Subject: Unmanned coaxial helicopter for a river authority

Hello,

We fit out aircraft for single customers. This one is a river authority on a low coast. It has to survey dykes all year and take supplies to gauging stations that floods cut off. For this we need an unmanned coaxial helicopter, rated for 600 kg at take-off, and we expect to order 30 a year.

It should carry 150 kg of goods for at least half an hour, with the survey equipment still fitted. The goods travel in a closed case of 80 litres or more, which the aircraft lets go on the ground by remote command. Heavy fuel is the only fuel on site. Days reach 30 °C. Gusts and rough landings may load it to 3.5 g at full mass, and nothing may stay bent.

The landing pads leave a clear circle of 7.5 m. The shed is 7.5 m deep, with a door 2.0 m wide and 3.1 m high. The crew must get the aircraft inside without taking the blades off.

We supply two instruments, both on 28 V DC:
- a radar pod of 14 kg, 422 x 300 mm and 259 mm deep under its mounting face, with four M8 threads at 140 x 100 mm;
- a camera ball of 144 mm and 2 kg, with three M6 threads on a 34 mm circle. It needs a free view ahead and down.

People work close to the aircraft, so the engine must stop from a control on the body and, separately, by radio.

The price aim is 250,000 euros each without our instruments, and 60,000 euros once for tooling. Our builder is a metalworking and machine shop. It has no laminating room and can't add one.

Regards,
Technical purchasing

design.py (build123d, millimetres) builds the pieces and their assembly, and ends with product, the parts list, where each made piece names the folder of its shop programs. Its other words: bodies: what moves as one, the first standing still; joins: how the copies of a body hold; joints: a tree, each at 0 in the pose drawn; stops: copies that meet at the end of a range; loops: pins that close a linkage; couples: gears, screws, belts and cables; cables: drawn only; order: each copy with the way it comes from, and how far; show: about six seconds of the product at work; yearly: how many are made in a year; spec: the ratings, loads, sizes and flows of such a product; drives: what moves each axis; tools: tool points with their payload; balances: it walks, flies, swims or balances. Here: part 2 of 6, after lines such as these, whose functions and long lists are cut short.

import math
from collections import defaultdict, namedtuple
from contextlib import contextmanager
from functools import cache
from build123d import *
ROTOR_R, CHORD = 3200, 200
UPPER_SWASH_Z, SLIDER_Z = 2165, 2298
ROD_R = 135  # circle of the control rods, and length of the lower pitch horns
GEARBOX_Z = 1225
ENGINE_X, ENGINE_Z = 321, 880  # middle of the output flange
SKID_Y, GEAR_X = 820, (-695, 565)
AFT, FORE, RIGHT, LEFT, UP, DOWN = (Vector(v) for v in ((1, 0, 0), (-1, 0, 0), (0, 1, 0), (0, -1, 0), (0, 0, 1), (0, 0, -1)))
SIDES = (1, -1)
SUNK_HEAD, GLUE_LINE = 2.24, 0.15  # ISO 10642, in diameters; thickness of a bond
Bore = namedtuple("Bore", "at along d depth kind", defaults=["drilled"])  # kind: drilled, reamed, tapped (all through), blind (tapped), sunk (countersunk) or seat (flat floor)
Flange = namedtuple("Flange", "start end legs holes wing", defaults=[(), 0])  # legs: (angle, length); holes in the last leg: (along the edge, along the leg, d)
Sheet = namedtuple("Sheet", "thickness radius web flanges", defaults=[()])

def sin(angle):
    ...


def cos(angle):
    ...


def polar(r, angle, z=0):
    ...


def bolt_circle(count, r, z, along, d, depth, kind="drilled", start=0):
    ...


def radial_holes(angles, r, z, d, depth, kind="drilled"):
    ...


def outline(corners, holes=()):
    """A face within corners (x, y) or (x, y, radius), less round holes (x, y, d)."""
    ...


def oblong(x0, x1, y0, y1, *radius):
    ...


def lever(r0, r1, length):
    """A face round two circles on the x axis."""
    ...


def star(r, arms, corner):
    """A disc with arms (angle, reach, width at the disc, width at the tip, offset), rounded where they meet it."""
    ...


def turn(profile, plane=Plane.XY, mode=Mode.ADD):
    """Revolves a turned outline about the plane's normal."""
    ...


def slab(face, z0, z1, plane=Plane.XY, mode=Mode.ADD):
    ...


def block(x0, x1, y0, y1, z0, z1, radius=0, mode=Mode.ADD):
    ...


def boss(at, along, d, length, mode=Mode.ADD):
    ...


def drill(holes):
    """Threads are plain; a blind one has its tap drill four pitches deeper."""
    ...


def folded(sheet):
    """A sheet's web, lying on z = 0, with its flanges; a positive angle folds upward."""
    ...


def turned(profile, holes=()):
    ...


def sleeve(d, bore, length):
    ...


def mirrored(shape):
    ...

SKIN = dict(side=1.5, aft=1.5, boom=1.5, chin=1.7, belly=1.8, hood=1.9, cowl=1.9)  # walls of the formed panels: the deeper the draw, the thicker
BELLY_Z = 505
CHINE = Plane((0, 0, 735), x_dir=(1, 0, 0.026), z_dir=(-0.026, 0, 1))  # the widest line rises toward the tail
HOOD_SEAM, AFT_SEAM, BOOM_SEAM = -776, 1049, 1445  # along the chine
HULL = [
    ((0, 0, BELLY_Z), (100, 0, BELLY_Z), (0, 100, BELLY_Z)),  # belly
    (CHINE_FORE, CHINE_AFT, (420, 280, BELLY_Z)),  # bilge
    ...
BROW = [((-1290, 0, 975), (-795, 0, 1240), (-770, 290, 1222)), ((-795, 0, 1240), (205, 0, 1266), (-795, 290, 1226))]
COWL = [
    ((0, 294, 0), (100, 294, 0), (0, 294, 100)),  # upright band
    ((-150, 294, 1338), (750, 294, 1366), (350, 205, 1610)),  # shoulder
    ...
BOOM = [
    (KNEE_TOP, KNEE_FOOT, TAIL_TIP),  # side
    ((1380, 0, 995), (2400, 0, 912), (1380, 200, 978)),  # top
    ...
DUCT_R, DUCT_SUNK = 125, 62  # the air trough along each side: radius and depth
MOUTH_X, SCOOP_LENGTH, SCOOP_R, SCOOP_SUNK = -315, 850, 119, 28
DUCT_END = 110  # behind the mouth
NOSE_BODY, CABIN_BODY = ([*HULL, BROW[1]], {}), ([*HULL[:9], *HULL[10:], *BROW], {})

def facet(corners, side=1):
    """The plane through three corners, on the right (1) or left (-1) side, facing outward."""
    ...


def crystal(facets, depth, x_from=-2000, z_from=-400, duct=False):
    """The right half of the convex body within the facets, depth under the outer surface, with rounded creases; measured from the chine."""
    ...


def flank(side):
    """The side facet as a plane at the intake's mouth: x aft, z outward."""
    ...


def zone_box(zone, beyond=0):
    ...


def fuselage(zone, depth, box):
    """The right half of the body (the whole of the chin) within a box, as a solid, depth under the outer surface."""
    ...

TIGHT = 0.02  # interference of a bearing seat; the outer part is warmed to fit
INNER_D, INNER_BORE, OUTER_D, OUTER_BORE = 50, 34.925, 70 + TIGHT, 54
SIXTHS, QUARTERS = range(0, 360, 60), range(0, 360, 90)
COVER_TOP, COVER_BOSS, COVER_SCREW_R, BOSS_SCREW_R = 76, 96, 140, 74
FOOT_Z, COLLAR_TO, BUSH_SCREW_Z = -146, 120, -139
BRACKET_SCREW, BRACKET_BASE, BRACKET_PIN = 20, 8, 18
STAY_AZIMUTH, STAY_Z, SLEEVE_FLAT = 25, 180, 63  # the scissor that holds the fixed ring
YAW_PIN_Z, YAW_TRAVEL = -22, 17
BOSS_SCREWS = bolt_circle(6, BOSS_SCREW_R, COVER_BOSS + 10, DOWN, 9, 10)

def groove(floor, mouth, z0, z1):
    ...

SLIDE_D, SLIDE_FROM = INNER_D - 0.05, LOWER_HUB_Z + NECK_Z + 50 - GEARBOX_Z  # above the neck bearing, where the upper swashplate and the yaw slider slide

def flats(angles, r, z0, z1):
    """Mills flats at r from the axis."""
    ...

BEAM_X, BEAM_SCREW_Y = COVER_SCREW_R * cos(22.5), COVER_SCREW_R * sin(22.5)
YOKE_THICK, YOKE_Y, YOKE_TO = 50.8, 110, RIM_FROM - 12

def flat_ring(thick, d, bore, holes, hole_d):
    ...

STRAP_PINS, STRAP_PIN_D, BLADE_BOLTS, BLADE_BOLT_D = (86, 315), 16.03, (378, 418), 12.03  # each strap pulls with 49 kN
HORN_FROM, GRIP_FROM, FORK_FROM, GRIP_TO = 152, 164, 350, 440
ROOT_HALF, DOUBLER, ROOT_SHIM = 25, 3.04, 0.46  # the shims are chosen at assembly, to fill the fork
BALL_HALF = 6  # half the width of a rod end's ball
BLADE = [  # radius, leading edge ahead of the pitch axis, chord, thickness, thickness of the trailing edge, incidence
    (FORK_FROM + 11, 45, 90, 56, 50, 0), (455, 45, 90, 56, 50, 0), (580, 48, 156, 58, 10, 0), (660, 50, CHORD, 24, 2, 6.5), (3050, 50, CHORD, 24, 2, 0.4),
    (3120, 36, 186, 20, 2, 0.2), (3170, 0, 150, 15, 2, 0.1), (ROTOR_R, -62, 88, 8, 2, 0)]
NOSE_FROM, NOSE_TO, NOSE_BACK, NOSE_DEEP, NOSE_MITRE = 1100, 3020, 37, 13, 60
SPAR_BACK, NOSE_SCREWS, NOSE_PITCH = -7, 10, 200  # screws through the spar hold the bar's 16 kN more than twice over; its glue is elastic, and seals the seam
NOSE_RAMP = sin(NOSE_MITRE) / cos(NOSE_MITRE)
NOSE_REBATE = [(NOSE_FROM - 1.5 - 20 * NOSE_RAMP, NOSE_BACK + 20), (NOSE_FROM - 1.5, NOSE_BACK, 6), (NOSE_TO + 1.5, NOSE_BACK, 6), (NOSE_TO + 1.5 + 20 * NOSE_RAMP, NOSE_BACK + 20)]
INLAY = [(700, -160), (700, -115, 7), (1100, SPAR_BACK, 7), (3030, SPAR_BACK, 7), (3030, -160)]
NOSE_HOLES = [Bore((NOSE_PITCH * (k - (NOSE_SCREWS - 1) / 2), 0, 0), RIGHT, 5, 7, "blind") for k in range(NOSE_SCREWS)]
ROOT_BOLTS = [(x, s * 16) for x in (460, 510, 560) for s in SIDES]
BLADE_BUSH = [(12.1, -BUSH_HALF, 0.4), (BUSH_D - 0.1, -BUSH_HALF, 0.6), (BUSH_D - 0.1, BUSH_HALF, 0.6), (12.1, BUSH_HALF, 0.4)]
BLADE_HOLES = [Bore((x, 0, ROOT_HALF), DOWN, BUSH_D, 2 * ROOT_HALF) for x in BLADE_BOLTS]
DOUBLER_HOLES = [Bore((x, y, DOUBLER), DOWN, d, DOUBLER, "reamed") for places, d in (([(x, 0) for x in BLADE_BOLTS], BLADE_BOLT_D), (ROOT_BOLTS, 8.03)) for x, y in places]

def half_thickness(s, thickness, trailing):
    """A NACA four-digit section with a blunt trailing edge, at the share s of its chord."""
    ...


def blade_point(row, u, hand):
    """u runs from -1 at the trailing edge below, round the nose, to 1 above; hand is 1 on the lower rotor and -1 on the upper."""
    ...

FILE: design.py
def aerofoil(points):
    return Wire([Edge.make_spline(points, parameters=list(range(len(points)))), Edge.make_line(points[-1], points[0])])


def blade_loft(rows, hand):
    return Solid.make_loft([aerofoil([blade_point(row, k / 12, hand) for k in range(-12, 13)]) for row in rows], ruled=True)


def handed(corners, hand):
    return outline([(x, hand * y, *radius) for x, y, *radius in corners])


def trailing_body(hand):
    with BuildPart() as part:
        add(blade_loft(BLADE[3:5], hand))
        slab(handed(INLAY, hand), -CHORD, CHORD, mode=Mode.INTERSECT)
    return part.part


def make_lower_trailing_body():
    return trailing_body(1)


def make_upper_trailing_body():
    return trailing_body(-1)


def nose_section():
    """The nose of the aerofoil at half span, measured from the middle of the bar's back."""
    _, _, _, thickness, trailing, incidence = ((a + b) / 2 for a, b in zip(*BLADE[3:5]))
    shares = [k / 10 for k in range(-10, 11)]
    return [(y := NOSE_DEEP * (1 - u * u), math.copysign(half_thickness(u * u * NOSE_DEEP / CHORD, thickness, trailing), u) + y * sin(incidence)) for u in shares]


def make_nose_bar():
    half, run, points = (NOSE_TO - NOSE_FROM) / 2, 20 * NOSE_RAMP, nose_section()
    with BuildPart() as bar:
        with BuildSketch(Plane.YZ):
            with BuildLine():
                for k in range(0, len(points) - 1, 4):
                    ThreePointArc(*points[k:k + 5:2])
                Line(points[-1], points[0])
            make_face()
        extrude(amount=half + run, both=True)
        slab(outline([(run - half, -20), (half - run, -20), (half + run, 20), (-half - run, 20)]), -20, 20, mode=Mode.INTERSECT)
        drill(NOSE_HOLES)
    return bar.part


def nose_place(hand):
    """The middle of the nose bar's back, on the blade."""
    inner, outer = (Vector(x, NOSE_BACK, NOSE_BACK * sin(incidence)) for x, *_, incidence in BLADE[3:5])
    middle = inner + (outer - inner) * (((NOSE_FROM + NOSE_TO) / 2 - inner.X) / (outer.X - inner.X))
    return Plane((middle.X, hand * middle.Y, middle.Z), (outer - inner) * hand, (outer - inner).cross(RIGHT))


def spar_holes(hand):
    """For the screws of the nose bar, and for the root bolts."""
    return [*(Bore(nose_place(hand).from_local_coords(h.at) + RIGHT * hand * (SPAR_BACK - NOSE_BACK), RIGHT * hand, 5.1, NOSE_BACK - SPAR_BACK, "sunk") for h in NOSE_HOLES),
            *(Bore(Vector(x, y, ROOT_HALF), DOWN, 8.1, 2 * ROOT_HALF) for x, y in ROOT_BOLTS)]


def blade(hand):
    with BuildPart() as part:
        add(blade_loft(BLADE, hand))
        for corners in (NOSE_REBATE, INLAY):
            slab(handed(corners, hand), -CHORD, CHORD, mode=Mode.SUBTRACT)
        block(0, ROTOR_R + 1, -CHORD, CHORD, -ROOT_HALF, ROOT_HALF, mode=Mode.INTERSECT)
        drill([*BLADE_HOLES, *spar_holes(hand)])
    return part.part


def make_lower_blade():
    return blade(1)


def make_upper_blade():
    return blade(-1)


def root_doubler():
    """Bolted and bonded to both faces of the root, it carries the blade's pull to the fork."""
    edge = [(BLADE[0][0], 27, 6), (455, 34, 40), (575, 27, 10)]
    return Sheet(DOUBLER, 0, outline([*edge, *((x, -y, r) for x, y, r in edge[::-1])]))


def make_root_doubler():
    return tapped_sheet(root_doubler(), DOUBLER_HOLES)


def root_shim():
    return Sheet(ROOT_SHIM, 0, outline(oblong(BLADE[0][0], GRIP_TO - 5, -25, 25, 6), [(x, 0, 12.5) for x in BLADE_BOLTS]))


def make_root_shim():
    return folded(root_shim())


def make_blade_bush():
    return turned(BLADE_BUSH)


# ---------------------------------------------------------------- Swashplates, scissors and rods
ARM_END, ARM_HALF = ROD_R - BALL_HALF, 8
SERVO_AZIMUTHS, LONG_ROD_AZIMUTHS, LINK_AZIMUTHS = (60, 180, 300), (45, 135, 225, 315), (90, 270)
FIXED_ARMS_Z, FOLLOWER_ARMS_Z = -36, -34  # below the middle of the spherical bearings
Ring = namedtuple("Ring", "profile hub z arms lugs lug_r screws")  # lugs take the scissors' rod ends
FIXED_RING = Ring([(113, -44, 0.5), (262, -44), (262, -28), (145, -28), (145, 14.5), (140 + TIGHT, 14.5), (140 + TIGHT, 22.5, 0.4), (120 - TIGHT, 22.5, 0.6), (120 - TIGHT, -22.5), (113, -22.5)],
                  74, FIXED_ARMS_Z, SERVO_AZIMUTHS, (STAY_AZIMUTH,), 94, bolt_circle(6, 65, 22.5, DOWN, 4, 10, "blind"))
TURNING_RING = Ring([(151, -8, 0.5), (262, -8), (262, 8), (176, 8), (176, 22.5, 0.5), (156 - TIGHT, 22.5, 0.4), (156 - TIGHT, 14.5), (151, 14.5)],
                    89, 0, (*LONG_ROD_AZIMUTHS, *LINK_AZIMUTHS), (0, 180), 108, bolt_circle(6, 83, 22.5, DOWN, 4, 10, "blind", 30))
FOLLOWER_RING = Ring([(116 - TIGHT, -42, 0.4), (262, -42), (262, -26), (111, -26, 0.5), (111, -34), (116 - TIGHT, -34)],
                     68, FOLLOWER_ARMS_Z, LONG_ROD_AZIMUTHS, (270,), 88, bolt_circle(6, 63, -42, UP, 4, 16, "tapped"))
UPPER_RING = Ring([(75 - TIGHT, -42, 0.6), (100 + TIGHT, -42, 0.4), (100 + TIGHT, -34), (105, -34), (105, -8), (262, -8), (262, 8), (88, 8), (88, 18, 2), (69, 18), (69, 14), (75 - TIGHT, 14)],
                  54, 0, LINK_AZIMUTHS, (0, 180), 88, bolt_circle(6, 44, -42, UP, 4, 10, "blind"))
RACE_RETAINER = [(70, -45), (105, -45, 0.5), (105, -42), (74.9, -42), (74.9, -14, 0.4), (70, -14)]
RACE_RETAINER_SCREWS = [Bore(h.at + DOWN * 3, UP, 4.5, 3) for h in UPPER_RING.screws]
RETAINER_THICK = 2.28


def ring_holes(ring):
    lugs = [Bore(polar(ring.lug_r, a, ring.z) + polar(BALL_HALF, a - 90), polar(1, a - 90), 8, 16, "tapped") for a in ring.lugs]
    return [*radial_holes(ring.arms, ARM_END, ring.z, 8, 16, "blind"), *lugs, *ring.screws]


def swash_ring(ring):
    arms = [*((a, ARM_END, 34, 15, 0) for a in ring.arms), *((a, ring.lug_r + 8, 16, 16, -BALL_HALF - 8) for a in ring.lugs)]
    with BuildPart() as part:
        turn(ring.profile)
        slab(star(ring.hub, arms, 6), -50, 50, mode=Mode.INTERSECT)
        drill(ring_holes(ring))
    return part.part


def make_fixed_swash_ring():
    return swash_ring(FIXED_RING)


def make_turning_swash_ring():
    return swash_ring(TURNING_RING)


def make_follower_swash_ring():
    return swash_ring(FOLLOWER_RING)


def make_upper_swash_ring():
    return swash_ring(UPPER_RING)


def retainer(d, bore, ring):
    return flat_ring(RETAINER_THICK, d, bore, ring.screws, 4.5)


def fixed_retainer():
    return retainer(145, 113, FIXED_RING)


def turning_retainer():
    return retainer(177, 151, TURNING_RING)


def follower_retainer():
    return retainer(137, 111, FOLLOWER_RING)


def make_fixed_retainer():
    return folded(fixed_retainer())


def make_turning_retainer():
    return folded(turning_retainer())


def make_follower_retainer():
    return folded(follower_retainer())


def make_race_retainer():
    return turned(RACE_RETAINER, RACE_RETAINER_SCREWS)


SCISSOR_ARM, SCISSOR_LINK, EYE_R, LUG_HALF, ARM_WIDE = 70, 110, 9, 10, 19.8
BUSH_WALL = 1  # wall and flange of the lined bushes, two to each pivot of the controls
EYE_HALF = LUG_HALF - BUSH_WALL
ROD_END_OUT = 28  # from the end of a rod to the middle of its ball
BRACKET_SCREWS = [Bore((BRACKET_BASE, 0, s * BRACKET_SCREW), FORE, 8.4, BRACKET_BASE) for s in SIDES]
BRACKET_HOLES = [*BRACKET_SCREWS, Bore((BRACKET_PIN, EYE_HALF, 0), LEFT, 10, 2 * EYE_HALF, "reamed")]
SCISSOR_ARM_HOLES = [h for x in (0, SCISSOR_ARM) for h in (Bore((x, ARM_WIDE, 0), LEFT, 8.03, 10, "reamed"), Bore((x, -ARM_WIDE, 0), RIGHT, 6, 10, "tapped"))]
SCISSOR_LINK_HOLES = [Bore((0, EYE_HALF, 0), LEFT, 10, 2 * EYE_HALF, "reamed"), Bore((SCISSOR_LINK - ROD_END_OUT, 0, 0), FORE, 8, 18, "blind")]


def make_scissor_bracket():
    edge = [(0, 28), (BRACKET_BASE, 28, 1), (BRACKET_BASE, EYE_R, 3.5), (BRACKET_PIN + EYE_R, EYE_R, EYE_R - 0.5)]
    with BuildPart() as bracket:
        slab(outline([*edge, *((x, -z, *r) for x, z, *r in edge[::-1])]), -EYE_HALF, EYE_HALF, Plane.XZ)
        drill(BRACKET_HOLES)
    return bracket.part


def make_scissor_arm():
    with BuildPart() as arm:
        slab(lever(EYE_R, EYE_R, SCISSOR_ARM), -ARM_WIDE, ARM_WIDE, Plane.XZ)
        for x in (0, SCISSOR_ARM):
            slab(outline(oblong(x - 19, x + 19, -LUG_HALF - 0.1, LUG_HALF + 0.1, 4.5)), -10, 10, mode=Mode.SUBTRACT)
        drill(SCISSOR_ARM_HOLES)
    return arm.part


def make_scissor_link():
    edge = [(-EYE_R, EYE_HALF), (25, EYE_HALF, 4.5), (25, 26, 3), (SCISSOR_LINK - ROD_END_OUT, 8)]
    with BuildPart() as link:
        slab(outline([*edge, *((x, -y, *r) for x, y, *r in edge[::-1])]), -ARM_HALF, ARM_HALF)
        drill(SCISSOR_LINK_HOLES)
    return link.part


RODS = {"short": (15.875, 78), "pitch": (15.875, 208), "long": (19.05, 520)}  # diameter and length


def rod_holes(length):
    return [Bore((0, 0, s * length / 2), DOWN * s, 8, 20, "blind") for s in SIDES]


def control_rod(d, length):
    with BuildPart() as rod:
        Cylinder(d / 2, length)
        drill(rod_holes(length))
    return rod.part


def make_short_rod():
    return control_rod(*RODS["short"])


def make_pitch_rod():
    return control_rod(*RODS["pitch"])


def make_long_rod():
    return control_rod(*RODS["long"])


# ---------------------------------------------------------------- Yaw control and servos
ROCKER_PIVOT, ROCKER_OUT, SLIDER_PIN_R, LEVER_THICK = 45, 108, 50, 13.9
ROCKER_SEAT = BALL_HALF - BUSH_WALL - 0.05  # where the rocker's pin stands on the slider
SLIDER = [(SLIDE_D + 0.08, -34, 0.5), (62, -34, 0.5), (62, -EYE_R), (122, -EYE_R), (122, EYE_R), (SLIDE_D + 0.08, EYE_R, 0.5)]
SLIDER_FLAT = 29.95
SLIDER_FLATS = (LINK_AZIMUTHS, SLIDER_FLAT, -35, YAW_PIN_Z + 10)
SLIDER_HOLES = [Bore((0, SLIDER_FLAT, YAW_PIN_Z), LEFT, 8.03, 2 * SLIDER_FLAT, "reamed"), *(Bore((s * SLIDER_PIN_R, EYE_HALF, 0), LEFT, 10, 2 * EYE_HALF, "reamed") for s in SIDES),
                *(Bore((s * ROCKER_SEAT, s * ROCKER_PIVOT, 0), FORE * s, 8, 16, "tapped") for s in SIDES)]
ROCKER_HOLES = [Bore((0, 0, LEVER_THICK), DOWN, 12, LEVER_THICK, "reamed"), *(Bore((r - ROCKER_PIVOT, 0, LEVER_THICK), DOWN, 8, LEVER_THICK, "tapped") for r in (ROCKER_OUT, ROD_R))]


def make_yaw_slider():
    lugs = [*((a, SLIDER_PIN_R + EYE_R, 2 * EYE_HALF, 2 * EYE_HALF, 0) for a in (0, 180)), *((a, ROCKER_PIVOT + EYE_R, 16, 16, 8 - ROCKER_SEAT) for a in LINK_AZIMUTHS)]
    with BuildPart() as slider:
        turn(SLIDER)
        slab(star(32, lugs, 4), -40, 20, mode=Mode.INTERSECT)
        flats(*SLIDER_FLATS)
        drill(SLIDER_HOLES)
    return slider.part


def make_yaw_rocker():
    with BuildPart() as rocker:
        slab(lever(10, 8.5, ROD_R - ROCKER_PIVOT), 0, LEVER_THICK)
        drill(ROCKER_HOLES)
    return rocker.part


YAW_FOOT_Z, YAW_ROD_D, YAW_LUG, YAW_LINK = 1047, 19.05, -42, 60
YAW_ROD_LENGTH = SLIDER_Z + YAW_PIN_Z + 14 - YAW_FOOT_Z
YAW_ROD_HOLES = [Bore((0, 0, 0), UP, 10, 20, "blind"), Bore((0, YAW_ROD_D / 2, YAW_ROD_LENGTH - 14), LEFT, 8.02, YAW_ROD_D, "reamed")]
YAW_BUSH = [(19.3, -3, 0.5), (44, -3, 0.5), (44, 0), (INNER_BORE + 0.08, 0), (INNER_BORE + 0.08, 25, 1), (19.3, 25, 0.5)]
YAW_BUSH_GROOVE = (27.5, INNER_BORE + 2, BUSH_SCREW_Z - FOOT_Z - 2.7, BUSH_SCREW_Z - FOOT_Z + 2.7)  # the tips of two screws keep it in
YAW_CUP = [(0, YAW_LUG - 10), (42, YAW_LUG - 10, 0.5), (42, 4.5, 0.5), (30, 4.5, 0.5), (30, -9), (25, -9), (25, -21), (0, -21)]
YAW_CUP_GROOVE = (31.4, 29, 0, 1.3)  # DIN 472
YAW_CUP_FLAT = ((0,), -BALL_HALF, YAW_LUG - 11, YAW_LUG + 14)
YAW_CUP_HOLES = [Bore((-BALL_HALF, 0, YAW_LUG), FORE, 8, 15.5, "tapped")]
YAW_LINK_HOLES = [Bore((x, 0, LEVER_THICK), DOWN, 12, LEVER_THICK, "reamed") for x in (0, YAW_LINK)]


def make_yaw_rod():
    with BuildPart() as rod:
        boss((0, 0, 0), UP, YAW_ROD_D, YAW_ROD_LENGTH)
        drill(YAW_ROD_HOLES)
    return rod.part


def make_yaw_rod_bush():
    with BuildPart() as bush:
        turn(YAW_BUSH)
        groove(*YAW_BUSH_GROOVE)
    return bush.part


def make_yaw_cup():
    with BuildPart() as cup:
        turn(YAW_CUP)
        groove(*YAW_CUP_GROOVE)
        flats(*YAW_CUP_FLAT)
        drill(YAW_CUP_HOLES)
    return cup.part


def make_yaw_link():
    with BuildPart() as link:
        slab(lever(10, 10, YAW_LINK), 0, LEVER_THICK)
        drill(YAW_LINK_HOLES)
    return link.part


SERVO_HORN, SERVO_R, SERVO_HIGH, SERVO_FOOT, SERVO_SQUARE, SERVO_NOSE, SERVO_SOCKET = 50, 92, 45, 6, 12, 22, -57
SERVO_FEET = [Bore((s * 28, SERVO_FOOT - SERVO_HIGH, z), LEFT, 5.5, SERVO_FOOT) for s in SIDES for z in (-30, -85)]
# The horn slips onto the servo's square with 0.1 a side; a screw across its slit tail then draws it shut, so that the controls have no lash.
HORN_SQUARE, HORN_HUB, HORN_WIDE, HORN_TAIL, HORN_SLIT, PINCH_X = SERVO_SQUARE + 0.15, 14, 12, 18, 3.5, -12
SERVO_HORN_HOLES = [Bore((0, 0, HORN_WIDE), DOWN, SERVO_SQUARE + 0.5, HORN_WIDE), Bore((SERVO_HORN, 0, HORN_WIDE), DOWN, 8, HORN_WIDE, "tapped")]
PINCH_HOLES = [Bore((PINCH_X, s * HORN_HUB, HORN_WIDE / 2), LEFT * s, d, HORN_HUB, kind) for s, d, kind in ((1, 5.5, "drilled"), (-1, 5, "tapped"))]
DECK_Z, DECK_THICK = GEARBOX_Z + COVER_BOSS + 10, 6.35
SWASH_SERVOS = [Rot(0, 0, a) * Plane((SERVO_R, SERVO_NOSE, DECK_Z + DECK_THICK + SERVO_HIGH), AFT, LEFT).location for a in SERVO_AZIMUTHS]
YAW_SERVO = Plane((-SERVO_NOSE, SERVO_HORN, YAW_FOOT_Z + YAW_LUG - YAW_LINK), LEFT, AFT).location
DECK_HOLES = [Bore((*tuple((place * Pos(h.at)).position)[:2], DECK_THICK), DOWN, 5, DECK_THICK, "tapped") for place in SWASH_SERVOS for h in SERVO_FEET]


def servo_horn_blank():
    with BuildPart() as blank:
        slab(lever(HORN_HUB, 9, SERVO_HORN), 0, HORN_WIDE)
        slab(outline([(0, HORN_HUB), (-HORN_TAIL, HORN_HUB, 1.5), (-HORN_TAIL, -HORN_HUB, 1.5), (0, -HORN_HUB)]), 0, HORN_WIDE)
    return blank.part


def make_servo_horn():
    with BuildPart() as horn:
        add(servo_horn_blank())
        drill([*SERVO_HORN_HOLES, *PINCH_HOLES])
        Box(HORN_SQUARE, HORN_SQUARE, 3 * HORN_WIDE, mode=Mode.SUBTRACT)
        block(-HORN_TAIL, 0, -HORN_SLIT / 2, HORN_SLIT / 2, 0, HORN_WIDE, mode=Mode.SUBTRACT)
    return horn.part


def servo_deck():
    corners = [(*tuple(Vector(x, y).rotate(Axis.Z, a))[:2], 6) for a in SERVO_AZIMUTHS for x, y in ((86, -20), (92, 30), (129, 36), (129, 117), (48, 117), (26, 84))]
    return Sheet(DECK_THICK, 0, outline(corners, [(0, 0, 133), *((h.at.X, h.at.Y, 9) for h in BOSS_SCREWS)]))


def tapped_sheet(sheet, holes):
    with BuildPart() as part:
        add(folded(sheet))
        drill(holes)
    return part.part


def make_servo_deck():
    return tapped_sheet(servo_deck(), DECK_HOLES)


# ---------------------------------------------------------------- Welded frame
TUBE, DEEP, LIGHT, SLIM, STRINGER = 25.4, 50.8, 19.05, 12.7, 12.7
WALL, MEDIUM_WALL, LIGHT_WALL = 1.6, 1.2, 0.9
FRAME_Y, LOW_Z, HIGH_Z, STATIONS = 250, 555, 1120, (-765, -348, 348, 1040)
FRAME_FRONT, FRAME_BACK = STATIONS[0] - TUBE / 2, STATIONS[3] + TUBE / 2
UNDER_Z, FLOOR_Z, EAVES_Z, ROOF_Z = LOW_Z - TUBE / 2, LOW_Z + TUBE / 2, HIGH_Z - TUBE / 2, HIGH_Z + TUBE / 2
SPAN, MIDDLE_Z = 2 * FRAME_Y - TUBE, (LOW_Z + HIGH_Z) / 2
RAIL_Y, RAIL_FRONT, RAIL_TOP, TIE_X, BRACE_X = 90, -1620, UNDER_Z + DEEP, -1278, -1200
BEAM_HIGH = 101.6  # on these beams, with a diagonal across the bay under them, the mast nods at 10 to 12 Hz, between once and twice a turn
BEAM_Z = GEARBOX_Z - COVER_TOP - BEAM_HIGH / 2
HANGER_X, HANGER_Y, STRAP_Y, BOW_Y, FORMER_BOLT = (STATIONS[1], -113), 150, 222, 60, 110
MOUNT_X, MOUNT_Y, MOUNT_HIGH = (ENGINE_X + 195, ENGINE_X + 515), 205, 35
RADIATOR_X, OIL_TRAY_X, CLAMP_BOLT, TAIL_Z, TAIL_BOLT = (450, 760), -216, 42, 745, 90
SENSOR_X, BATTERY_X, RADAR_X, TRAY_X = (-1575, -1510), (-1483, -1323), (-1297, -1051), (-1020, -815)
YAW_BRACKET_Y = (SERVO_HORN - 20, SERVO_HORN + 20)
CRUSH_SLEEVES = {6: (9.525, 1.5), 8: (12.7, 2), 10: (15.875, 2.5)}  # tube and wall for each size of bolt; welded in and dressed flush wherever a bolt crosses the frame
SLEEVE_HOLES = {6: 9.7, 8: 12.9, 10: 16}
Bar = namedtuple("Bar", "wide high length holes run rise wall", defaults=[(), 0, 1, WALL])  # along x about its middle; run and rise give the mitres


def upright_holes(xs, bolt, high=TUBE, middle=0):
    return [Bore((x - middle, 0, high / 2), DOWN, SLEEVE_HOLES[bolt], high) for x in xs]


def level_holes(xs, bolt, wide=TUBE):
    return [Bore((x, wide / 2, 0), LEFT, SLEEVE_HOLES[bolt], wide) for x in xs]


def strut(size, run, rise, wall=LIGHT_WALL):
    return Bar(size, size, math.hypot(run, rise), (), run, rise, wall)


FRAME_MIDDLE, RAIL_MIDDLE, STRUT_CLEAR = (FRAME_FRONT + FRAME_BACK) / 2, (RAIL_FRONT + FRAME_FRONT) / 2, 32
FORMER, THIN, TAIL_PLATE, GEAR_CLEAR = 1.21, 1.52, 9.53, 68
CARGO_X, CARGO_LONG, CARGO_WIDE, CARGO_Z, CARGO_TOP = -388, 1026, 496, 74, 284
CARGO_BEAM, LARGE_WASHER = 76.2, 2  # depth of the two beams under the lid; ISO 7093
RACK_X = sum(HANGER_X) / 2
LUG_X = 130
RACK_SCREWS = [(RACK_X + s * LUG_X, t * 45) for s in SIDES for t in SIDES]
SPAR_FROM, SPAR_TO, SPAR_HIGH, GNSS_X = FRAME_BACK + FORMER + TAIL_PLATE, 2690, 76.2, (1560, 2300)  # on its two stays, the tail sways at 10 to 11 Hz and nods at 13
SPAR_TOP, SPAR_MIDDLE = TAIL_Z + SPAR_HIGH / 2, (SPAR_FROM + SPAR_TO) / 2
STAY_PLATE, TAIL_STAY = 4.76, 360  # the stays run as far aft as down, from the frame's roof to the spar's sides
TAIL_STAY_FROM = FRAME_BACK + FORMER + STAY_PLATE
DIAGONAL_CLEAR = 27  # from the ends of the lift struts to those of the centre diagonal
DIAGONAL_FOOT, DIAGONAL_HEAD = STATIONS[1] + STRUT_CLEAR + DIAGONAL_CLEAR, BEAM_X - DIAGONAL_CLEAR
BARS = {
    "lower longeron": Bar(TUBE, TUBE, FRAME_BACK - FRAME_FRONT, upright_holes([x + s * CLAMP_BOLT for x in GEAR_X for s in SIDES], 8, middle=FRAME_MIDDLE), wall=MEDIUM_WALL),
    "upper longeron": Bar(TUBE, TUBE, FRAME_BACK - FRAME_FRONT, upright_holes((*RADIATOR_X, OIL_TRAY_X), 6, middle=FRAME_MIDDLE), wall=LIGHT_WALL),
    "upright": Bar(TUBE, TUBE, EAVES_Z - FLOOR_Z, level_holes((-FORMER_BOLT, FORMER_BOLT), 6), wall=LIGHT_WALL),
    "cross member": Bar(TUBE, TUBE, SPAN, [*upright_holes((-HANGER_Y, HANGER_Y), 8), *upright_holes((-STRAP_Y, STRAP_Y), 6), *level_holes((-BOW_Y, BOW_Y), 8)], wall=MEDIUM_WALL),
    "engine bearer": Bar(DEEP, TUBE, SPAN, upright_holes((-MOUNT_Y, MOUNT_Y), 10), wall=LIGHT_WALL),
    "tail member": Bar(DEEP, TUBE, SPAN, level_holes((-BOW_Y, BOW_Y), 8, DEEP), wall=LIGHT_WALL),
    "gearbox beam": Bar(TUBE, BEAM_HIGH, SPAN, [*upright_holes((-BEAM_SCREW_Y, BEAM_SCREW_Y), 8, BEAM_HIGH), *upright_holes((-YOKE_Y, YOKE_Y), 10, BEAM_HIGH), *level_holes(YAW_BRACKET_Y, 6)]),
    "nose rail": Bar(TUBE, DEEP, FRAME_FRONT - RAIL_FRONT, [*upright_holes((*SENSOR_X, *RADAR_X), 8, DEEP, RAIL_MIDDLE), *upright_holes((*BATTERY_X, *TRAY_X), 6, DEEP, RAIL_MIDDLE)], wall=MEDIUM_WALL),
    "nose tie": Bar(TUBE, TUBE, 2 * RAIL_Y - TUBE, level_holes((-BOW_Y / 2, BOW_Y / 2), 6)),
    "front diagonal": strut(LIGHT, STATIONS[1] - STRUT_CLEAR - GEAR_X[0] - GEAR_CLEAR, EAVES_Z - FLOOR_Z),
    "lift strut": strut(TUBE, STATIONS[2] - STRUT_CLEAR - BEAM_X, EAVES_Z - FLOOR_Z, MEDIUM_WALL),
    "centre diagonal": strut(SLIM, DIAGONAL_HEAD - DIAGONAL_FOOT, EAVES_Z - FLOOR_Z),
    "gear strut": strut(LIGHT, GEAR_X[1] - GEAR_CLEAR - STATIONS[2] - STRUT_CLEAR, EAVES_Z - FLOOR_Z),
    "rear diagonal": strut(LIGHT, STATIONS[3] - STRUT_CLEAR - GEAR_X[1] - GEAR_CLEAR, EAVES_Z - FLOOR_Z),
    "cargo beam": Bar(TUBE, CARGO_BEAM, CARGO_LONG - 16, upright_holes([x for x, _ in RACK_SCREWS[::2]], 8, CARGO_BEAM, CARGO_X)),
    "nose brace": strut(LIGHT, STATIONS[0] - BRACE_X, EAVES_Z - RAIL_TOP),
    **{f"{kind} stringer": Bar(STRINGER, STRINGER, length, wall=LIGHT_WALL) for kind, length in (("quarter", 470), ("side", 1190), ("keel", 1715))},
    "tail stay": strut(SLIM, TAIL_STAY, TAIL_STAY, WALL),
    "tail spar": Bar(SPAR_HIGH, SPAR_HIGH, SPAR_TO - SPAR_FROM, upright_holes(GNSS_X, 6, SPAR_HIGH, SPAR_MIDDLE))}


def square_tube(bar):
    x, shift = bar.length / 2, bar.run / bar.rise * bar.wide
    with BuildPart() as tube:
        with BuildSketch(Plane.YZ):
            RectangleRounded(bar.wide, bar.high, 1.5 * bar.wall)
            RectangleRounded(bar.wide - 2 * bar.wall, bar.high - 2 * bar.wall, 0.5 * bar.wall, mode=Mode.SUBTRACT)
        extrude(amount=x + shift, both=True)
        if bar.run:
            slab(outline([(shift - x, -bar.wide), (x + shift, -bar.wide), (x - shift, bar.wide), (-x - shift, bar.wide)]), -bar.high, bar.high, mode=Mode.INTERSECT)
        drill(bar.holes)
    return tube.part


def make_lower_longeron():
    return square_tube(BARS["lower longeron"])


def make_upper_longeron():
    return square_tube(BARS["upper longeron"])


def make_upright():
    return square_tube(BARS["upright"])


def make_cross_member():
    return square_tube(BARS["cross member"])


def make_engine_bearer():
    return square_tube(BARS["engine bearer"])


def make_gearbox_beam():
    return square_tube(BARS["gearbox beam"])


def make_nose_rail():
    return square_tube(BARS["nose rail"])


def make_nose_tie():
    return square_tube(BARS["nose tie"])


def make_front_diagonal():
    return square_tube(BARS["front diagonal"])


def make_lift_strut():
    return square_tube(BARS["lift strut"])

def make_centre_diagonal():
    return square_tube(BARS["centre diagonal"])


def make_gear_strut():
    return square_tube(BARS["gear strut"])


def make_rear_diagonal():
    return square_tube(BARS["rear diagonal"])


def make_nose_brace():
    return square_tube(BARS["nose brace"])


def make_cargo_beam():
    return square_tube(BARS["cargo beam"])


def make_tail_member():
    return square_tube(BARS["tail member"])


def make_quarter_stringer():
    return square_tube(BARS["quarter stringer"])


def make_side_stringer():
    return square_tube(BARS["side stringer"])


def make_keel_stringer():
    return square_tube(BARS["keel stringer"])


def make_tail_spar():
    with BuildPart() as spar:
        add(square_tube(BARS["tail spar"]))
        drill([FIN_POST_HOLE])
    return spar.part


def make_tail_stay():
    return square_tube(BARS["tail stay"])


def crush_sleeve(bolt, length):
    d, wall = CRUSH_SLEEVES[bolt]
    return turned(sleeve(d, d - 2 * wall, length))


def make_crush_sleeve_6x25():
    return crush_sleeve(6, TUBE)


def make_crush_sleeve_8x25():
    return crush_sleeve(8, TUBE)


def make_crush_sleeve_10x25():
    return crush_sleeve(10, TUBE)


def make_crush_sleeve_6x51():
    return crush_sleeve(6, DEEP)


def make_crush_sleeve_8x51():
    return crush_sleeve(8, DEEP)


def make_crush_sleeve_8x76():
    return crush_sleeve(8, CARGO_BEAM)


def make_crush_sleeve_8x102():
    return crush_sleeve(8, BEAM_HIGH)


def make_crush_sleeve_10x102():
    return crush_sleeve(10, BEAM_HIGH)


def make_crush_sleeve_6x76():
    return crush_sleeve(6, SPAR_HIGH)


TAIL_BOLTS = [(s * BOW_Y, TAIL_Z + t * TAIL_BOLT) for s in SIDES for t in SIDES]
STAY_BOLTS = [(s * BOW_Y, HIGH_Z) for s in SIDES]


def tail_plate():
    return Sheet(TAIL_PLATE, 0, outline(oblong(-BOW_Y - 18, BOW_Y + 18, TAIL_Z - TAIL_BOLT - 18, TAIL_Z + TAIL_BOLT + 18, 15), [(y, z, 9) for y, z in TAIL_BOLTS]))


def make_tail_plate():
    return folded(tail_plate())


def stay_plate():
    return Sheet(STAY_PLATE, 0, outline(oblong(-BOW_Y - 14, BOW_Y + 14, HIGH_Z - 15, HIGH_Z + 15, 6), [(y, z, 9) for y, z in STAY_BOLTS]))


def make_stay_plate():
    return folded(stay_plate())


TRIM_THICK, TRIM_LONG, TRIM_HIGH = 25.4, 90, 25.4  # bolted behind the front nose tie; its length is set when the aircraft is weighed
TRIM_HOLES = [Bore((0, s * BOW_Y / 2, 0), AFT, 6.6, TRIM_THICK) for s in SIDES]


def make_trim_weight():
    with BuildPart() as weight:
        slab(outline(oblong(-TRIM_LONG / 2, TRIM_LONG / 2, -TRIM_HIGH / 2, TRIM_HIGH / 2)), 0, TRIM_THICK, Plane.YZ)
        drill(TRIM_HOLES)
    return weight.part


YAW_BRACKET_Z, YAW_BRACKET_THICK = YAW_SERVO.position.Z + SERVO_HIGH, 6.35
YAW_BRACKET_HOLES = [Bore((*tuple((YAW_SERVO * Pos(h.at)).position)[:2], 0), UP, 5, YAW_BRACKET_THICK, "tapped") for h in SERVO_FEET]


def yaw_bracket():
    x, rise, y0 = 8 - BEAM_X - TUBE / 2, BEAM_Z - YAW_BRACKET_Z - YAW_BRACKET_THICK - 8, SERVO_HORN + 40
    return Sheet(YAW_BRACKET_THICK, 8, outline([(x, y0 - 80), (-38, y0 - 80, 6), (-38, y0, 6), (x, y0)]),
                 [Flange((x, y0), (x, y0 - 80), [(90, rise + 18)], [(y0 - y, rise, 6.6) for y in YAW_BRACKET_Y])])


def make_yaw_bracket():
    return tapped_sheet(yaw_bracket(), YAW_BRACKET_HOLES)


# ---------------------------------------------------------------- Formers, whose tabs take the panel screws
FORMER_BEND, FORMER_INSET, TAB_WIDE, CLINCH_HOLE = 2.5, 11, 32, 6.4
BELLY, BILGE, SIDE, QUARTER, JOWL, JAW, _, _, _, BONNET, BACK, KEEL, _ = HULL
TROUGH = tuple(tuple(flank(1).from_local_coords((x, y, -DUCT_SUNK))) for x, y in ((0, 0), (100, 0), (0, 10)))
Tab = namedtuple("Tab", "facet where way zone reach screw", defaults=[22, "Panel screw"])  # where: its height on a side facet, its y on the others; way: aft 1, forward -1
SkinTab = namedtuple("SkinTab", Tab._fields, defaults=[22, "Skin screw"])  # the formed skin needs these small white screws besides
FORMERS = {  # front face, and the tabs of the right side
    "nose": (RAIL_FRONT - FORMER, [Tab(JAW, 664, 1, "chin"), Tab(BONNET, 24, 1, "hood")]),
    "cheek": (TIE_X - FORMER, [Tab(JAW, 674, 1, "chin"), Tab(BONNET, 70, 1, "hood"), SkinTab(JOWL, 735, 1, "hood")]),
    "front": (FRAME_FRONT - FORMER, [Tab(BILGE, 690, -1, "chin"), Tab(BELLY, 200, -1, "chin"), Tab(BELLY, 150, 1, "belly", 28), Tab(SIDE, 800, -1, "hood"), Tab(SIDE, 905, -1, "hood"),
                                     Tab(TROUGH, 1051, 1, "side", 58), Tab(BROW[1], 110, 1, "cowl"), SkinTab(SIDE, 746, 1, "side"), SkinTab(BILGE, 651, 1, "belly"),
                                     SkinTab(BELLY, 20, 1, "belly", 28), SkinTab(BROW[1], 22, 1, "cowl")]),
    "waist": (STATIONS[1] - TUBE / 2 - FORMER, [Tab(BILGE, 702, 1, "belly", 14), SkinTab(SIDE, 790, 1, "side"), SkinTab(SIDE, 910, 1, "side")]),
    "bow": (STATIONS[1] - TUBE / 2 - FORMER, [Tab(COWL[6], 60, 1, "cowl"), SkinTab(COWL[7], 1320, 1, "cowl")]),
    **{name: (x - TUBE / 2 - FORMER, [SkinTab(BELLY, 50, -1, "belly")]) for name, x in zip(("fore keel", "aft keel"), STATIONS[1:])},
    "main": (STATIONS[2] + TUBE / 2, [Tab(BILGE, 720, -1, "belly", 14), Tab(SIDE, 981, -1, "side", 34), Tab(COWL[1], 1540, -1, "cowl", 34), SkinTab(SIDE, 809, -1, "side"),
                                      SkinTab(SIDE, 1170, -1, "side"), SkinTab(COWL[0], 1305, -1, "cowl"), SkinTab(COWL[3], 24, 1, "cowl")]),
    "rear": (FRAME_BACK, [Tab(QUARTER, 1062, -1, "side"), Tab(QUARTER, 761, 1, "aft", 16), Tab(KEEL, 180, -1, "belly"), Tab(KEEL, 57, 1, "aft", 20), Tab(COWL[3], 100, -1, "cowl"),
                          SkinTab(QUARTER, 800, -1, "side"), SkinTab(QUARTER, 910, -1, "side"), SkinTab(SIDE, 1226, -1, "side", 26), SkinTab(QUARTER, 722, -1, "belly"),
                          SkinTab(KEEL, 19, -1, "belly"), SkinTab(COWL[3], 22, -1, "cowl"), SkinTab(COWL[4], 1335, -1, "cowl")]),
    "knee": (BOOM_SEAM - 2, [Tab(QUARTER, 774, 1, "boom", 27), Tab(BOOM[1], 50, -1, "aft"), Tab(BOOM[1], 120, 1, "boom"), Tab(KEEL, 50, -1, "aft"), Tab(KEEL, 110, 1, "boom")]),
    "boom": (1770, [SkinTab(BOOM[0], 770, 1, "boom"), SkinTab(BOOM[1], 30, 1, "boom"), SkinTab(BOOM[7], 30, 1, "boom")]),
    "tail": (2088, [Tab(BOOM[0], 818, 1, "boom"), Tab(BOOM[1], 40, 1, "boom"), Tab(BOOM[7], 30, 1, "boom")]),
    "tip": (2600, [SkinTab(BOOM[0], 745, 1, "boom")])}
STRINGERS = [  # bonded inside the long free edges of the panels: kind, panel, facet, its start and a point on its way, both (x, where)
    ("side", "side", SIDE, (-735, 746), (455, 777)), ("side", "side", SIDE, (-178, 1197), (1012, 1226)), ("quarter", "side", QUARTER, (545, 780), (1030, 910)),
    ("side", "belly", BILGE, (-735, 651), (455, 682)), ("quarter", "belly", QUARTER, (545, 730), (1015, 724)), ("keel", "belly", BELLY, (-730, 13), (985, 13))]
STRINGER_NOTCH, FIREWALL_X = 28, FORMERS["main"][0]
AIR_FILTER, INTAKE_D = Vector(FIREWALL_X, 340, 800), 60
AIR_FILTER_BOLTS = [(AIR_FILTER.Y, AIR_FILTER.Z + s * 72) for s in SIDES]
SLOT_COVER_BOLTS = [(s * 60, HIGH_Z + t * 27) for s in SIDES for t in SIDES]
KILL_Y, KILL_Z = 130, 1060
KILL_BOLTS = [(KILL_Y + s * 40, KILL_Z) for s in SIDES]
ECU_BOLTS = [(s * 80, z) for s in SIDES for z in (900, 1010)]
LOOM_Y, LOOM_Z, COAX_Z, RACK_LEAD = 190, 970, 610, (-590, 40)  # where the looms pass the bulkheads
EAR_Y, EAR_Z, EAR_D = 181, LOOM_Z - 5, 80  # an ear of each side former carries the looms in a grommet
GROMMET_D, GROMMETS = 50, [(s * LOOM_Y, z) for s in SIDES for z in (COAX_Z, LOOM_Z)]
TIP_GROMMET_D, TIP_LEAD = 16, (-51.5, 712)  # where the stop button's cable passes the last former


def on_facet(corners, side, x, y=None, z=None):
    """The plane of a facet at the point that two of its coordinates give."""
    plane = facet(corners, side)
    n, level = plane.z_dir, plane.z_dir.dot(plane.origin) - plane.z_dir.X * x
    at = (x, (level - n.Z * z) / n.Y, z) if y is None else (x, side * y, (level - n.Y * side * y) / n.Z)
    return Plane(at, x_dir=AFT - n * n.X, z_dir=n)


def stringer_place(stringer, side):
    kind, zone, corners, *points = stringer
    start, ahead = (on_facet(corners, side, x, **{"y" if corners == BELLY else "z": where}) for x, where in points)
    way = (ahead.origin - start.origin).normalized()
    return Plane(start.origin + way * BARS[f"{kind} stringer"].length / 2, way, start.z_dir).offset(-SKIN[zone] - GLUE_LINE - STRINGER / 2)


def stringer_notches(x):
    runs = [(place, (x - place.origin.X) / place.x_dir.X, BARS[f"{row[0]} stringer"].length) for row in STRINGERS for s in SIDES for place in [stringer_place(row, s)]]
    return [(*tuple(place.origin + place.x_dir * along)[1:], STRINGER_NOTCH) for place, along, length in runs if abs(along) < length / 2]


def tab_fold(x, tab, side):
    """The flange that lays a tab on its facet, the place of its screw inside the skin, and the facet's normal."""
    plane = facet(tab.facet, side).offset(-SKIN[tab.zone])
    n, outer = plane.z_dir, FORMER_BEND + FORMER
    centre_x = x + (outer if tab.way > 0 else -FORMER_BEND)
    level = n.dot(plane.origin) - outer - n.X * centre_x
    y, z = ((level - n.Z * tab.where) / n.Y, tab.where) if abs(n.Y) > abs(n.Z) else (side * tab.where, (level - n.Y * side * tab.where) / n.Z)
    out, angle = Vector(0, n.Y, n.Z).normalized(), math.degrees(math.acos(-tab.way * n.X))
    ends = [(y - s * out.Z * TAB_WIDE / 2, z + s * out.Y * TAB_WIDE / 2) for s in (-1, 1)]
    screw = Vector(centre_x, y, z) + n * outer + (out * cos(angle) + AFT * tab.way * sin(angle)) * tab.reach
    return Flange(*ends, [(tab.way * angle, tab.reach + 11)], [(TAB_WIDE / 2, tab.reach, CLINCH_HOLE)]), screw, n


def cross_section(facets, x, window):
    """What is left of a window (y, z) inside the facets at x."""
    corners = [Vector(x, *p) for p in window]
    for plane in (facet(f, s).offset(-FORMER_INSET) for f in facets for s in SIDES):
        kept = []
        for a, b in zip(corners, [*corners[1:], corners[0]]):
            p, q = ((c - plane.origin).dot(plane.z_dir) for c in (a, b))
            kept += [a] * (p <= 0) + ([a + (b - a) * (p / (p - q))] if p * q < -1e-6 else [])
        corners = kept
    return outline([(c.Y, c.Z) for c in corners])


def former(name, sections, windows=(), holes=(), sides=SIDES):
    x, tabs = FORMERS[name]
    flanges = [tab_fold(x, tab, side)[0] for tab in tabs for side in sides]
    with BuildSketch() as web:
        add([cross_section(facets, x, window) for facets, window in sections])
        for window in windows:
            add(outline(window), mode=Mode.SUBTRACT)
        for y, z, d in (*holes, *stringer_notches(x)):
            with Locations((y, z)):
                Circle(d / 2, mode=Mode.SUBTRACT)
        for a, b, *_ in flanges:
            dy, dz = (a[1] - b[1]) * 0.8, (b[0] - a[0]) * 0.8
            add(outline([a, b, (b[0] + dy, b[1] + dz), (a[0] + dy, a[1] + dz)]))
    return Sheet(FORMER, FORMER_BEND, web.faces().sort_by(SortBy.AREA)[-1], flanges)


WHOLE = oblong(-600, 600, 400, 1700)
UPRIGHT_BOLTS = [(s * FRAME_Y, MIDDLE_Z + t * FORMER_BOLT, 6.6) for s in SIDES for t in SIDES]
TIE_BOLTS = [(s * BOW_Y / 2, RAIL_TOP - TUBE / 2, 6.6) for s in SIDES]
RAIL_NOTCHES = [oblong(s * RAIL_Y - 17, s * RAIL_Y + 17, 400, RAIL_TOP + 4, 4) for s in SIDES]


def nose_former():
    return former("nose", [(HULL, WHOLE)], [*RAIL_NOTCHES, [(-130, 630, 15), (130, 630, 15), (150, 700, 15), (40, 790, 15), (-40, 790, 15), (-150, 700, 15)]], TIE_BOLTS)


def cheek_former():
    return former("cheek", [(HULL, WHOLE)], [*RAIL_NOTCHES, [(-215, 630, 20), (215, 630, 20), (270, 720, 20), (270, 850, 20), (140, 915, 20), (-140, 915, 20), (-270, 850, 20), (-270, 720, 20)]], TIE_BOLTS)


def front_bulkhead():
    duct = flank(1).from_local_coords((FRAME_FRONT - MOUTH_X + 10, 0, DUCT_R - DUCT_SUNK))
    holes = [*UPRIGHT_BOLTS, *((s * duct.Y, duct.Z, 2 * (DUCT_R + FORMER_INSET)) for s in SIDES), *((s * 340, 750, 100) for s in SIDES)]
    return former("front", [(CABIN_BODY[0], WHOLE)], [oblong(-215, 215, UNDER_Z - 4, ROOF_Z + 30, 20)], holes)


def side_former(name, side):
    """Bolted to an upright and clear of the longerons: a short piece of a ring at the waist, and at the main former half of the wall between tank and engine bay."""
    inside, clear = FRAME_Y - TUBE / 2, FRAME_Y + TUBE / 2 + 2
    hand = lambda corners: [(side * y, *rest) for y, *rest in corners]
    holes = [*(b for b in UPRIGHT_BOLTS if b[0] * side > 0), (side * EAR_Y, EAR_Z, EAR_D)]
    if name == "waist":
        ear = [(EAR_Y + y, EAR_Z + z) for y, z in ((44, -53), (-28, -53), (-53, -28), (-53, 28), (-28, 53), (40, 53))]
        edge = [(600, 400), (clear, 400), (clear, 690), (inside, 705), (inside, EAR_Z - 65), *ear, (275, 965), (300, 935), (600, 935)]
        return former(name, [(HULL, hand(edge))], (), [*holes, (side * 340, 760, 100)], [side])
    windows = [oblong(-10, clear, 400, FLOOR_Z + 2, 3), oblong(-10, clear, EAVES_Z - 2, ROOF_Z + 2, 3), oblong(-30, 42, ENGINE_Z + 146, ENGINE_Z + 190, 15)]
    holes += [(0, ENGINE_Z, 90), *((y, z, 6.6) for y, z in (*SLOT_COVER_BOLTS, *AIR_FILTER_BOLTS)), (AIR_FILTER.Y, AIR_FILTER.Z, INTAKE_D)]
    return former(name, [(facets, hand(oblong(0.5, 600, z, 1700))) for facets, z in ((CABIN_BODY[0], 400), (COWL, 1200))], [hand(w) for w in windows], holes, [side])


def slot_cover():
    return Sheet(FORMER, 0, outline(oblong(2 - SPAN / 2, SPAN / 2 - 2, HIGH_Z - 37, HIGH_Z + 37, 5), [(y, z, 6.6) for y, z in SLOT_COVER_BOLTS]))


KEEL_BOLTS = [(s * BOW_Y, LOW_Z, 9) for s in SIDES]


def keel_former():
    return former("fore keel", [(HULL, oblong(-78, 78, 400, FLOOR_Z))], (), KEEL_BOLTS)


def cowl_bow():
    edge = [(230, EAVES_Z), (230, 1150), (275, 1215), (275, 1700)]
    window = [(-200, 1150, 20), (200, 1150, 20), (230, 1240, 20), (160, 1370, 20), (0, 1405, 20), (-160, 1370, 20), (-230, 1240, 20)]
    return former("bow", [(COWL, [*edge, *((-y, z) for y, z in edge[::-1])])], [window], [(s * BOW_Y, HIGH_Z, 9) for s in SIDES])


def rear_bulkhead():
    holes = [*UPRIGHT_BOLTS, *((y, z, 9) for y, z in (*TAIL_BOLTS, *STAY_BOLTS)), *((y, z, 6.6) for y, z in (*ECU_BOLTS, *KILL_BOLTS)), *((y, z, GROMMET_D) for y, z in GROMMETS)]
    return former("rear", [(CABIN_BODY[0], WHOLE), (COWL, oblong(-600, 600, 1200, 1700))], [oblong(-210, 210, 1150, 1310, 30)], holes)


SPAR_WINDOW = oblong(-SPAR_HIGH / 2 - 0.15, SPAR_HIGH / 2 + 0.15, SPAR_TOP - SPAR_HIGH - 0.15, SPAR_TOP + 0.15, 2)


def knee_former():
    return former("knee", [(CABIN_BODY[0], WHOLE), (BOOM, WHOLE)], [SPAR_WINDOW, *(oblong(s * 60, s * 205, 625, 900, 30) for s in SIDES)])


def tail_former():
    return former("tail", [(BOOM, WHOLE)], [SPAR_WINDOW, *(oblong(s * 55, s * 110, 680, 835, 25) for s in SIDES)])


def boom_former():
    return former("boom", [(BOOM, WHOLE)], [SPAR_WINDOW, *(oblong(s * 58, s * 160, 640, 870, 30) for s in SIDES)])


def tip_former():
    return former("tip", [(BOOM, WHOLE)], [SPAR_WINDOW], [(*TIP_LEAD, TIP_GROMMET_D)])


def make_boom_former():
    return folded(boom_former())


def make_tip_former():
    return folded(tip_former())


def make_keel_former():
    return folded(keel_former())


def make_slot_cover():
    return folded(slot_cover())


def make_nose_former():
    return folded(nose_former())


def make_cheek_former():
    return folded(cheek_former())


def make_front_bulkhead():
    return folded(front_bulkhead())


def make_cowl_bow():
    return folded(cowl_bow())


def make_rear_bulkhead():
    return folded(rear_bulkhead())


def make_knee_former():
    return folded(knee_former())


def make_tail_former():
    return folded(tail_former())


def make_right_waist_former():
    return folded(side_former("waist", 1))


def make_left_waist_former():
    return folded(side_former("waist", -1))


def make_right_main_former():
    return folded(side_former("main", 1))


def make_left_main_former():
    return folded(side_former("main", -1))


# ---------------------------------------------------------------- Panels, scoops and fin
MAST_HOLE, EXHAUST_HOLE = 330, 140
# The fan draws 1.3 m3/s of downwash in at the spine and drives it through the radiator, over the engine and out of the belly: 62 kW on a day of 30 C, where a hover needs 53.
AIR_IN, AIR_IN_D = on_facet(COWL[3], 1, 660, y=0), 416
AIR_OUT_X, AIR_OUT_PITCH, AIR_OUT_D = 390, 58, 50
SPINE_SLOPE = round(math.degrees(math.atan2(AIR_IN.z_dir.X, AIR_IN.z_dir.Z)))
EXHAUST_OUT, EXHAUST_WAY = on_facet(QUARTER, -1, 828, z=795), Vector(0.42, -0.82, -0.39).normalized()
# The formed skin is cut well back from the exhaust, and a white shield covers the opening. It stands off on two feet, so that the downwash passes behind it
SHIELD, SHIELD_BEND, SHIELD_SLOPE, SHIELD_STEP, SHIELD_FOOT, SHIELD_HOLE = 0.91, 1.5, 45, 8, 20, 110
SHIELD_X, SHIELD_Y, SHIELD_SCREW_Y = (-80, 130), (-125, 85), {"belly": -105, "side": 60}  # from the middle of the opening
SHIELD_LIFT = (2 * SHIELD_BEND + SHIELD) * (1 - cos(SHIELD_SLOPE)) + SHIELD_STEP * sin(SHIELD_SLOPE)
SHIELD_REACH = (2 * SHIELD_BEND + SHIELD) * sin(SHIELD_SLOPE) + SHIELD_STEP * cos(SHIELD_SLOPE) + SHIELD_FOOT / 2
SHIELD_SCREWS = {zone: [EXHAUST_OUT.shift_origin(EXHAUST_OUT.from_local_coords((x - s * SHIELD_REACH, y, 0))) for x, s in zip(SHIELD_X, SIDES)] for zone, y in SHIELD_SCREW_Y.items()}
AERIALS = {"belly": on_facet(KEEL, 1, 1022, y=110), "aft": on_facet(KEEL, -1, 1105, y=110)}
STOP_BUTTON = on_facet(BOOM[0], 1, 2800, z=728)  # near the tail's end, within reach from outside the rotors' disc
MASTER_SWITCH, FILLER = on_facet(JAW, 1, -1400, z=640), on_facet(BROW[1], 1, -640, y=110)
NECK_Y, FILLER_D = 120, 45  # the tank's necks, and the thread of its deck filler
BALL_X, BALL_Z, ALTIMETER_X = -1636, 410, -1526


def panel_holes(zone, side):
    """The holes and routed openings of a panel, measured from the chine."""
    sides = SIDES if zone == "chin" else [side]
    screws = [tab_fold(x, tab, s)[1:] for x, tabs in FORMERS.values() for tab in tabs if tab.zone == zone for s in sides]
    holes = [Bore(at + n * SKIN[zone], -n, 6.5, SKIN[zone] + 1) for at, n in screws]
    below = {"chin": [*((x, s * RAIL_Y, 22) for x in (*SENSOR_X, *RADAR_X) for s in SIDES), (BALL_X, 0, 50), (ALTIMETER_X, 0, 50), (RADAR_MIDDLE, 0, 22)],
             "belly": [*((x + s * CLAMP_BOLT, side * FRAME_Y, 22) for x in GEAR_X for s in SIDES), *((x, side * HANGER_Y, 22) for x in HANGER_X), *[(*RACK_LEAD, 22), (RACK_X, NECK_Y, 40)] * (side > 0)]}
    holes += [Bore((x, y, BELLY_Z), UP, d, SKIN[zone] + 1) for x, y, d in below.get(zone, ())]
    fittings = [(AERIALS[zone], 12.5)] if zone in AERIALS else {"chin": [(MASTER_SWITCH, 22.5)], "cowl": [(FILLER, FILLER_D + 1)], "boom": [(STOP_BUTTON, 22.5)]}.get(zone, [])
    fittings += [(plane, 6.5) for plane in SHIELD_SCREWS.get(zone, ())]
    if zone == "aft":
        fittings += [(on_facet(BACK, side, x, y=y), 50) for x in (1225, 1280) for y in (45, 115, 185)]  # vents of the engine bay
    holes += [Bore(plane.origin, -plane.z_dir, d, SKIN[zone] + 1) for plane, d in fittings if plane.origin.Y * side > 0]
    if zone == "cowl":
        holes.append(Bore((0, 0, 1630), -CHINE.z_dir, MAST_HOLE, 45, "routed"))
        out = Vector(sin(SPINE_SLOPE), 0, cos(SPINE_SLOPE))
        holes.append(Bore(AIR_IN.origin + out * 2, -out, AIR_IN_D, 26, "routed"))
    if zone == "belly":
        holes += [Bore((AIR_OUT_X + AIR_OUT_PITCH * (k + row % 2 / 2), side * AIR_OUT_D * row, BELLY_Z), UP, AIR_OUT_D, 12) for row in range(1, 5) for k in range(10)]
    if zone == "boom":
        holes.append(Bore(FIN.from_local_coords((FIN_POST_X, 0, FIN_POST_ENTRY)) + UP * 20, -CHINE.z_dir, 40, 36))
    if zone == "side":
        holes += [Bore(flank(side).from_local_coords(at + AFT * (DUCT_END - 20)), -flank(side).z_dir, 50, DUCT_SUNK + 5) for at in (Vector(), *(polar(56, a) for a in SIXTHS))]  # air for engine and oil cooler
    if zone in SHIELD_SCREWS and side < 0:
        holes.append(Bore(EXHAUST_OUT.origin + LEFT * 20, RIGHT, EXHAUST_HOLE, 42, "routed"))
    return [h._replace(at=CHINE.to_local_coords(Vector(h.at)), along=CHINE.to_local_coords(CHINE.origin + h.along)) for h in holes]


@cache
def shell(zone):
    with BuildPart() as part:
        add(fuselage(zone, 0, zone_box(zone)))
        add(fuselage(zone, SKIN[zone], zone_box(zone, 3)), mode=Mode.SUBTRACT)
    return part.part


def panel(zone, side=1):
    with BuildPart() as part:
        add(shell(zone) if side > 0 else mirrored(shell(zone)))
        drill(panel_holes(zone, side))
    return part.part


def backing_plate(d, hole):
    with BuildSketch() as web:
        Circle(d / 2)
        Circle(hole / 2, mode=Mode.SUBTRACT)
    return Sheet(FORMER, 0, web.face())


def aerial_plate():
    return backing_plate(70, 12.5)


def nut_plate():
    return backing_plate(24, CLINCH_HOLE)


def heat_shield():
    way = EXHAUST_OUT.to_local_coords(EXHAUST_OUT.origin + EXHAUST_WAY)
    middle, legs = way * SHIELD_LIFT / way.Z, [(-SHIELD_SLOPE, SHIELD_STEP), (SHIELD_SLOPE, SHIELD_FOOT)]
    corners = oblong(*SHIELD_X, *SHIELD_Y)
    feet = [Flange(start, end, legs, [(abs(y - start[1]), SHIELD_FOOT / 2, 6) for y in SHIELD_SCREW_Y.values()]) for start, end in (corners[1:3], corners[::-3])]
    return Sheet(SHIELD, SHIELD_BEND, outline(corners, [(middle.X, middle.Y, SHIELD_HOLE)]), feet)


def make_aerial_plate():
    return folded(aerial_plate())


def make_nut_plate():
    return folded(nut_plate())


def make_heat_shield():
    return folded(heat_shield())


def make_chin_panel():
    return panel("chin")


def make_right_belly_panel():
    return panel("belly", 1)


def make_left_belly_panel():
    return panel("belly", -1)


def make_right_hood_panel():
    return panel("hood", 1)


def make_left_hood_panel():
    return panel("hood", -1)


def make_right_side_panel():
    return panel("side", 1)


def make_left_side_panel():
    return panel("side", -1)


def make_right_cowl_panel():
    return panel("cowl", 1)


def make_left_cowl_panel():
    return panel("cowl", -1)


def make_right_aft_panel():
    return panel("aft", 1)


def make_left_aft_panel():
    return panel("aft", -1)


def make_right_boom_panel():
    return panel("boom", 1)


def make_left_boom_panel():
    return panel("boom", -1)


def scoop_body(depth, ahead=0):
    """An ogive whose axis lies under the side facet."""
    r = SCOOP_R - depth
    with BuildPart() as ogive:
        with BuildSketch(Plane.XY.offset(-SCOOP_SUNK)):
            with BuildLine():
                Polyline((SCOOP_LENGTH + 60, 14 - depth), (SCOOP_LENGTH + 60, 0), (-ahead, 0), (-ahead, r), (20, r))
                TangentArc((20, r), (SCOOP_LENGTH + 60, 14 - depth), tangent=(1, 0))
            make_face()
        revolve(axis=Axis((0, 0, -SCOOP_SUNK), AFT), revolution_arc=180)
    return ogive.part


def make_intake_scoop():
    with BuildPart() as scoop:
        add(scoop_body(0))
        add(scoop_body(SKIN["side"], 5), mode=Mode.SUBTRACT)
        split(bisect_by=Plane.XY.offset(0.15))  # glue line
    return scoop.part


FIN_RAKE = 20
FIN = Plane((2575, 0, 1070), x_dir=(cos(FIN_RAKE), 0, -sin(FIN_RAKE)), z_dir=(sin(FIN_RAKE), 0, cos(FIN_RAKE)))  # the joint between fairing and fin
FAIRING_ROWS = [(-250, -140, 432, 84), (-115, -76, 433, 66), (-45, -36, 433, 52), (0, 0, 433, 40)]  # height, leading edge, trailing edge, thickness
FIN_ROWS = [(0, 0, 433, 40), (268, 116, 446, 24), (282, 134, 444, 14)]
FIN_POST, FIN_POST_WALL, FIN_POST_X, FIN_POST_ENTRY, FIN_POST_TOP, FIN_WALL = 28.575, 3.2, 170, -180, 80, 2
FIN_POST_OUT = 6  # the post passes through the spar, and is welded to its top and its bottom wall
FIN_POST_FOOT, FIN_HOLE_FROM = ((TAIL_Z + s * (SPAR_HIGH / 2 + FIN_POST_OUT) - FIN.from_local_coords((FIN_POST_X, 0, 0)).Z) / cos(FIN_RAKE) for s in (-1, 1))
FIN_POST_HOLE = Bore(FIN.from_local_coords((FIN_POST_X, 0, FIN_HOLE_FROM)) - Vector(SPAR_MIDDLE, 0, TAIL_Z), -FIN.z_dir, 29, FIN_HOLE_FROM - FIN_POST_FOOT)


def fin_body(rows, wall=0):
    rows = [(z, lead + 2.5 * wall, trail - 14 * wall, thickness - 2 * wall) for z, lead, trail, thickness in rows]
    point = lambda u, z, lead, trail, thickness: Vector(lead + (trail - lead) * u * u, math.copysign(half_thickness(u * u, thickness, 3), u), z)
    return Solid.make_loft([aerofoil([point(k / 12, *row) for k in range(-12, 13)]) for row in rows], ruled=len(rows) < 4)


def fin_socket(z0, z1):
    boss((FIN_POST_X, 0, z0), UP, FIN_POST + 5, z1 - z0)
    boss((FIN_POST_X, 0, z0 - 1), UP, FIN_POST + 0.35, z1 - z0 + 2, Mode.SUBTRACT)


def make_fin_fairing():
    boom = FIN.location.inverse() * CHINE.location * (crystal(BOOM, -0.2, x_from=2200) & Solid.make_box(2000, 300, 800, Plane((2000, 0, -400))))
    with BuildPart() as fairing:
        add(fin_body(FAIRING_ROWS))
        add(fin_body(FAIRING_ROWS, FIN_WALL).split(Plane.XY.offset(-3), Keep.BOTTOM), mode=Mode.SUBTRACT)
        fin_socket(-30, 0)
        add([boom, mirrored(boom)], mode=Mode.SUBTRACT)
    return fairing.solids().sort_by(SortBy.VOLUME)[-1]
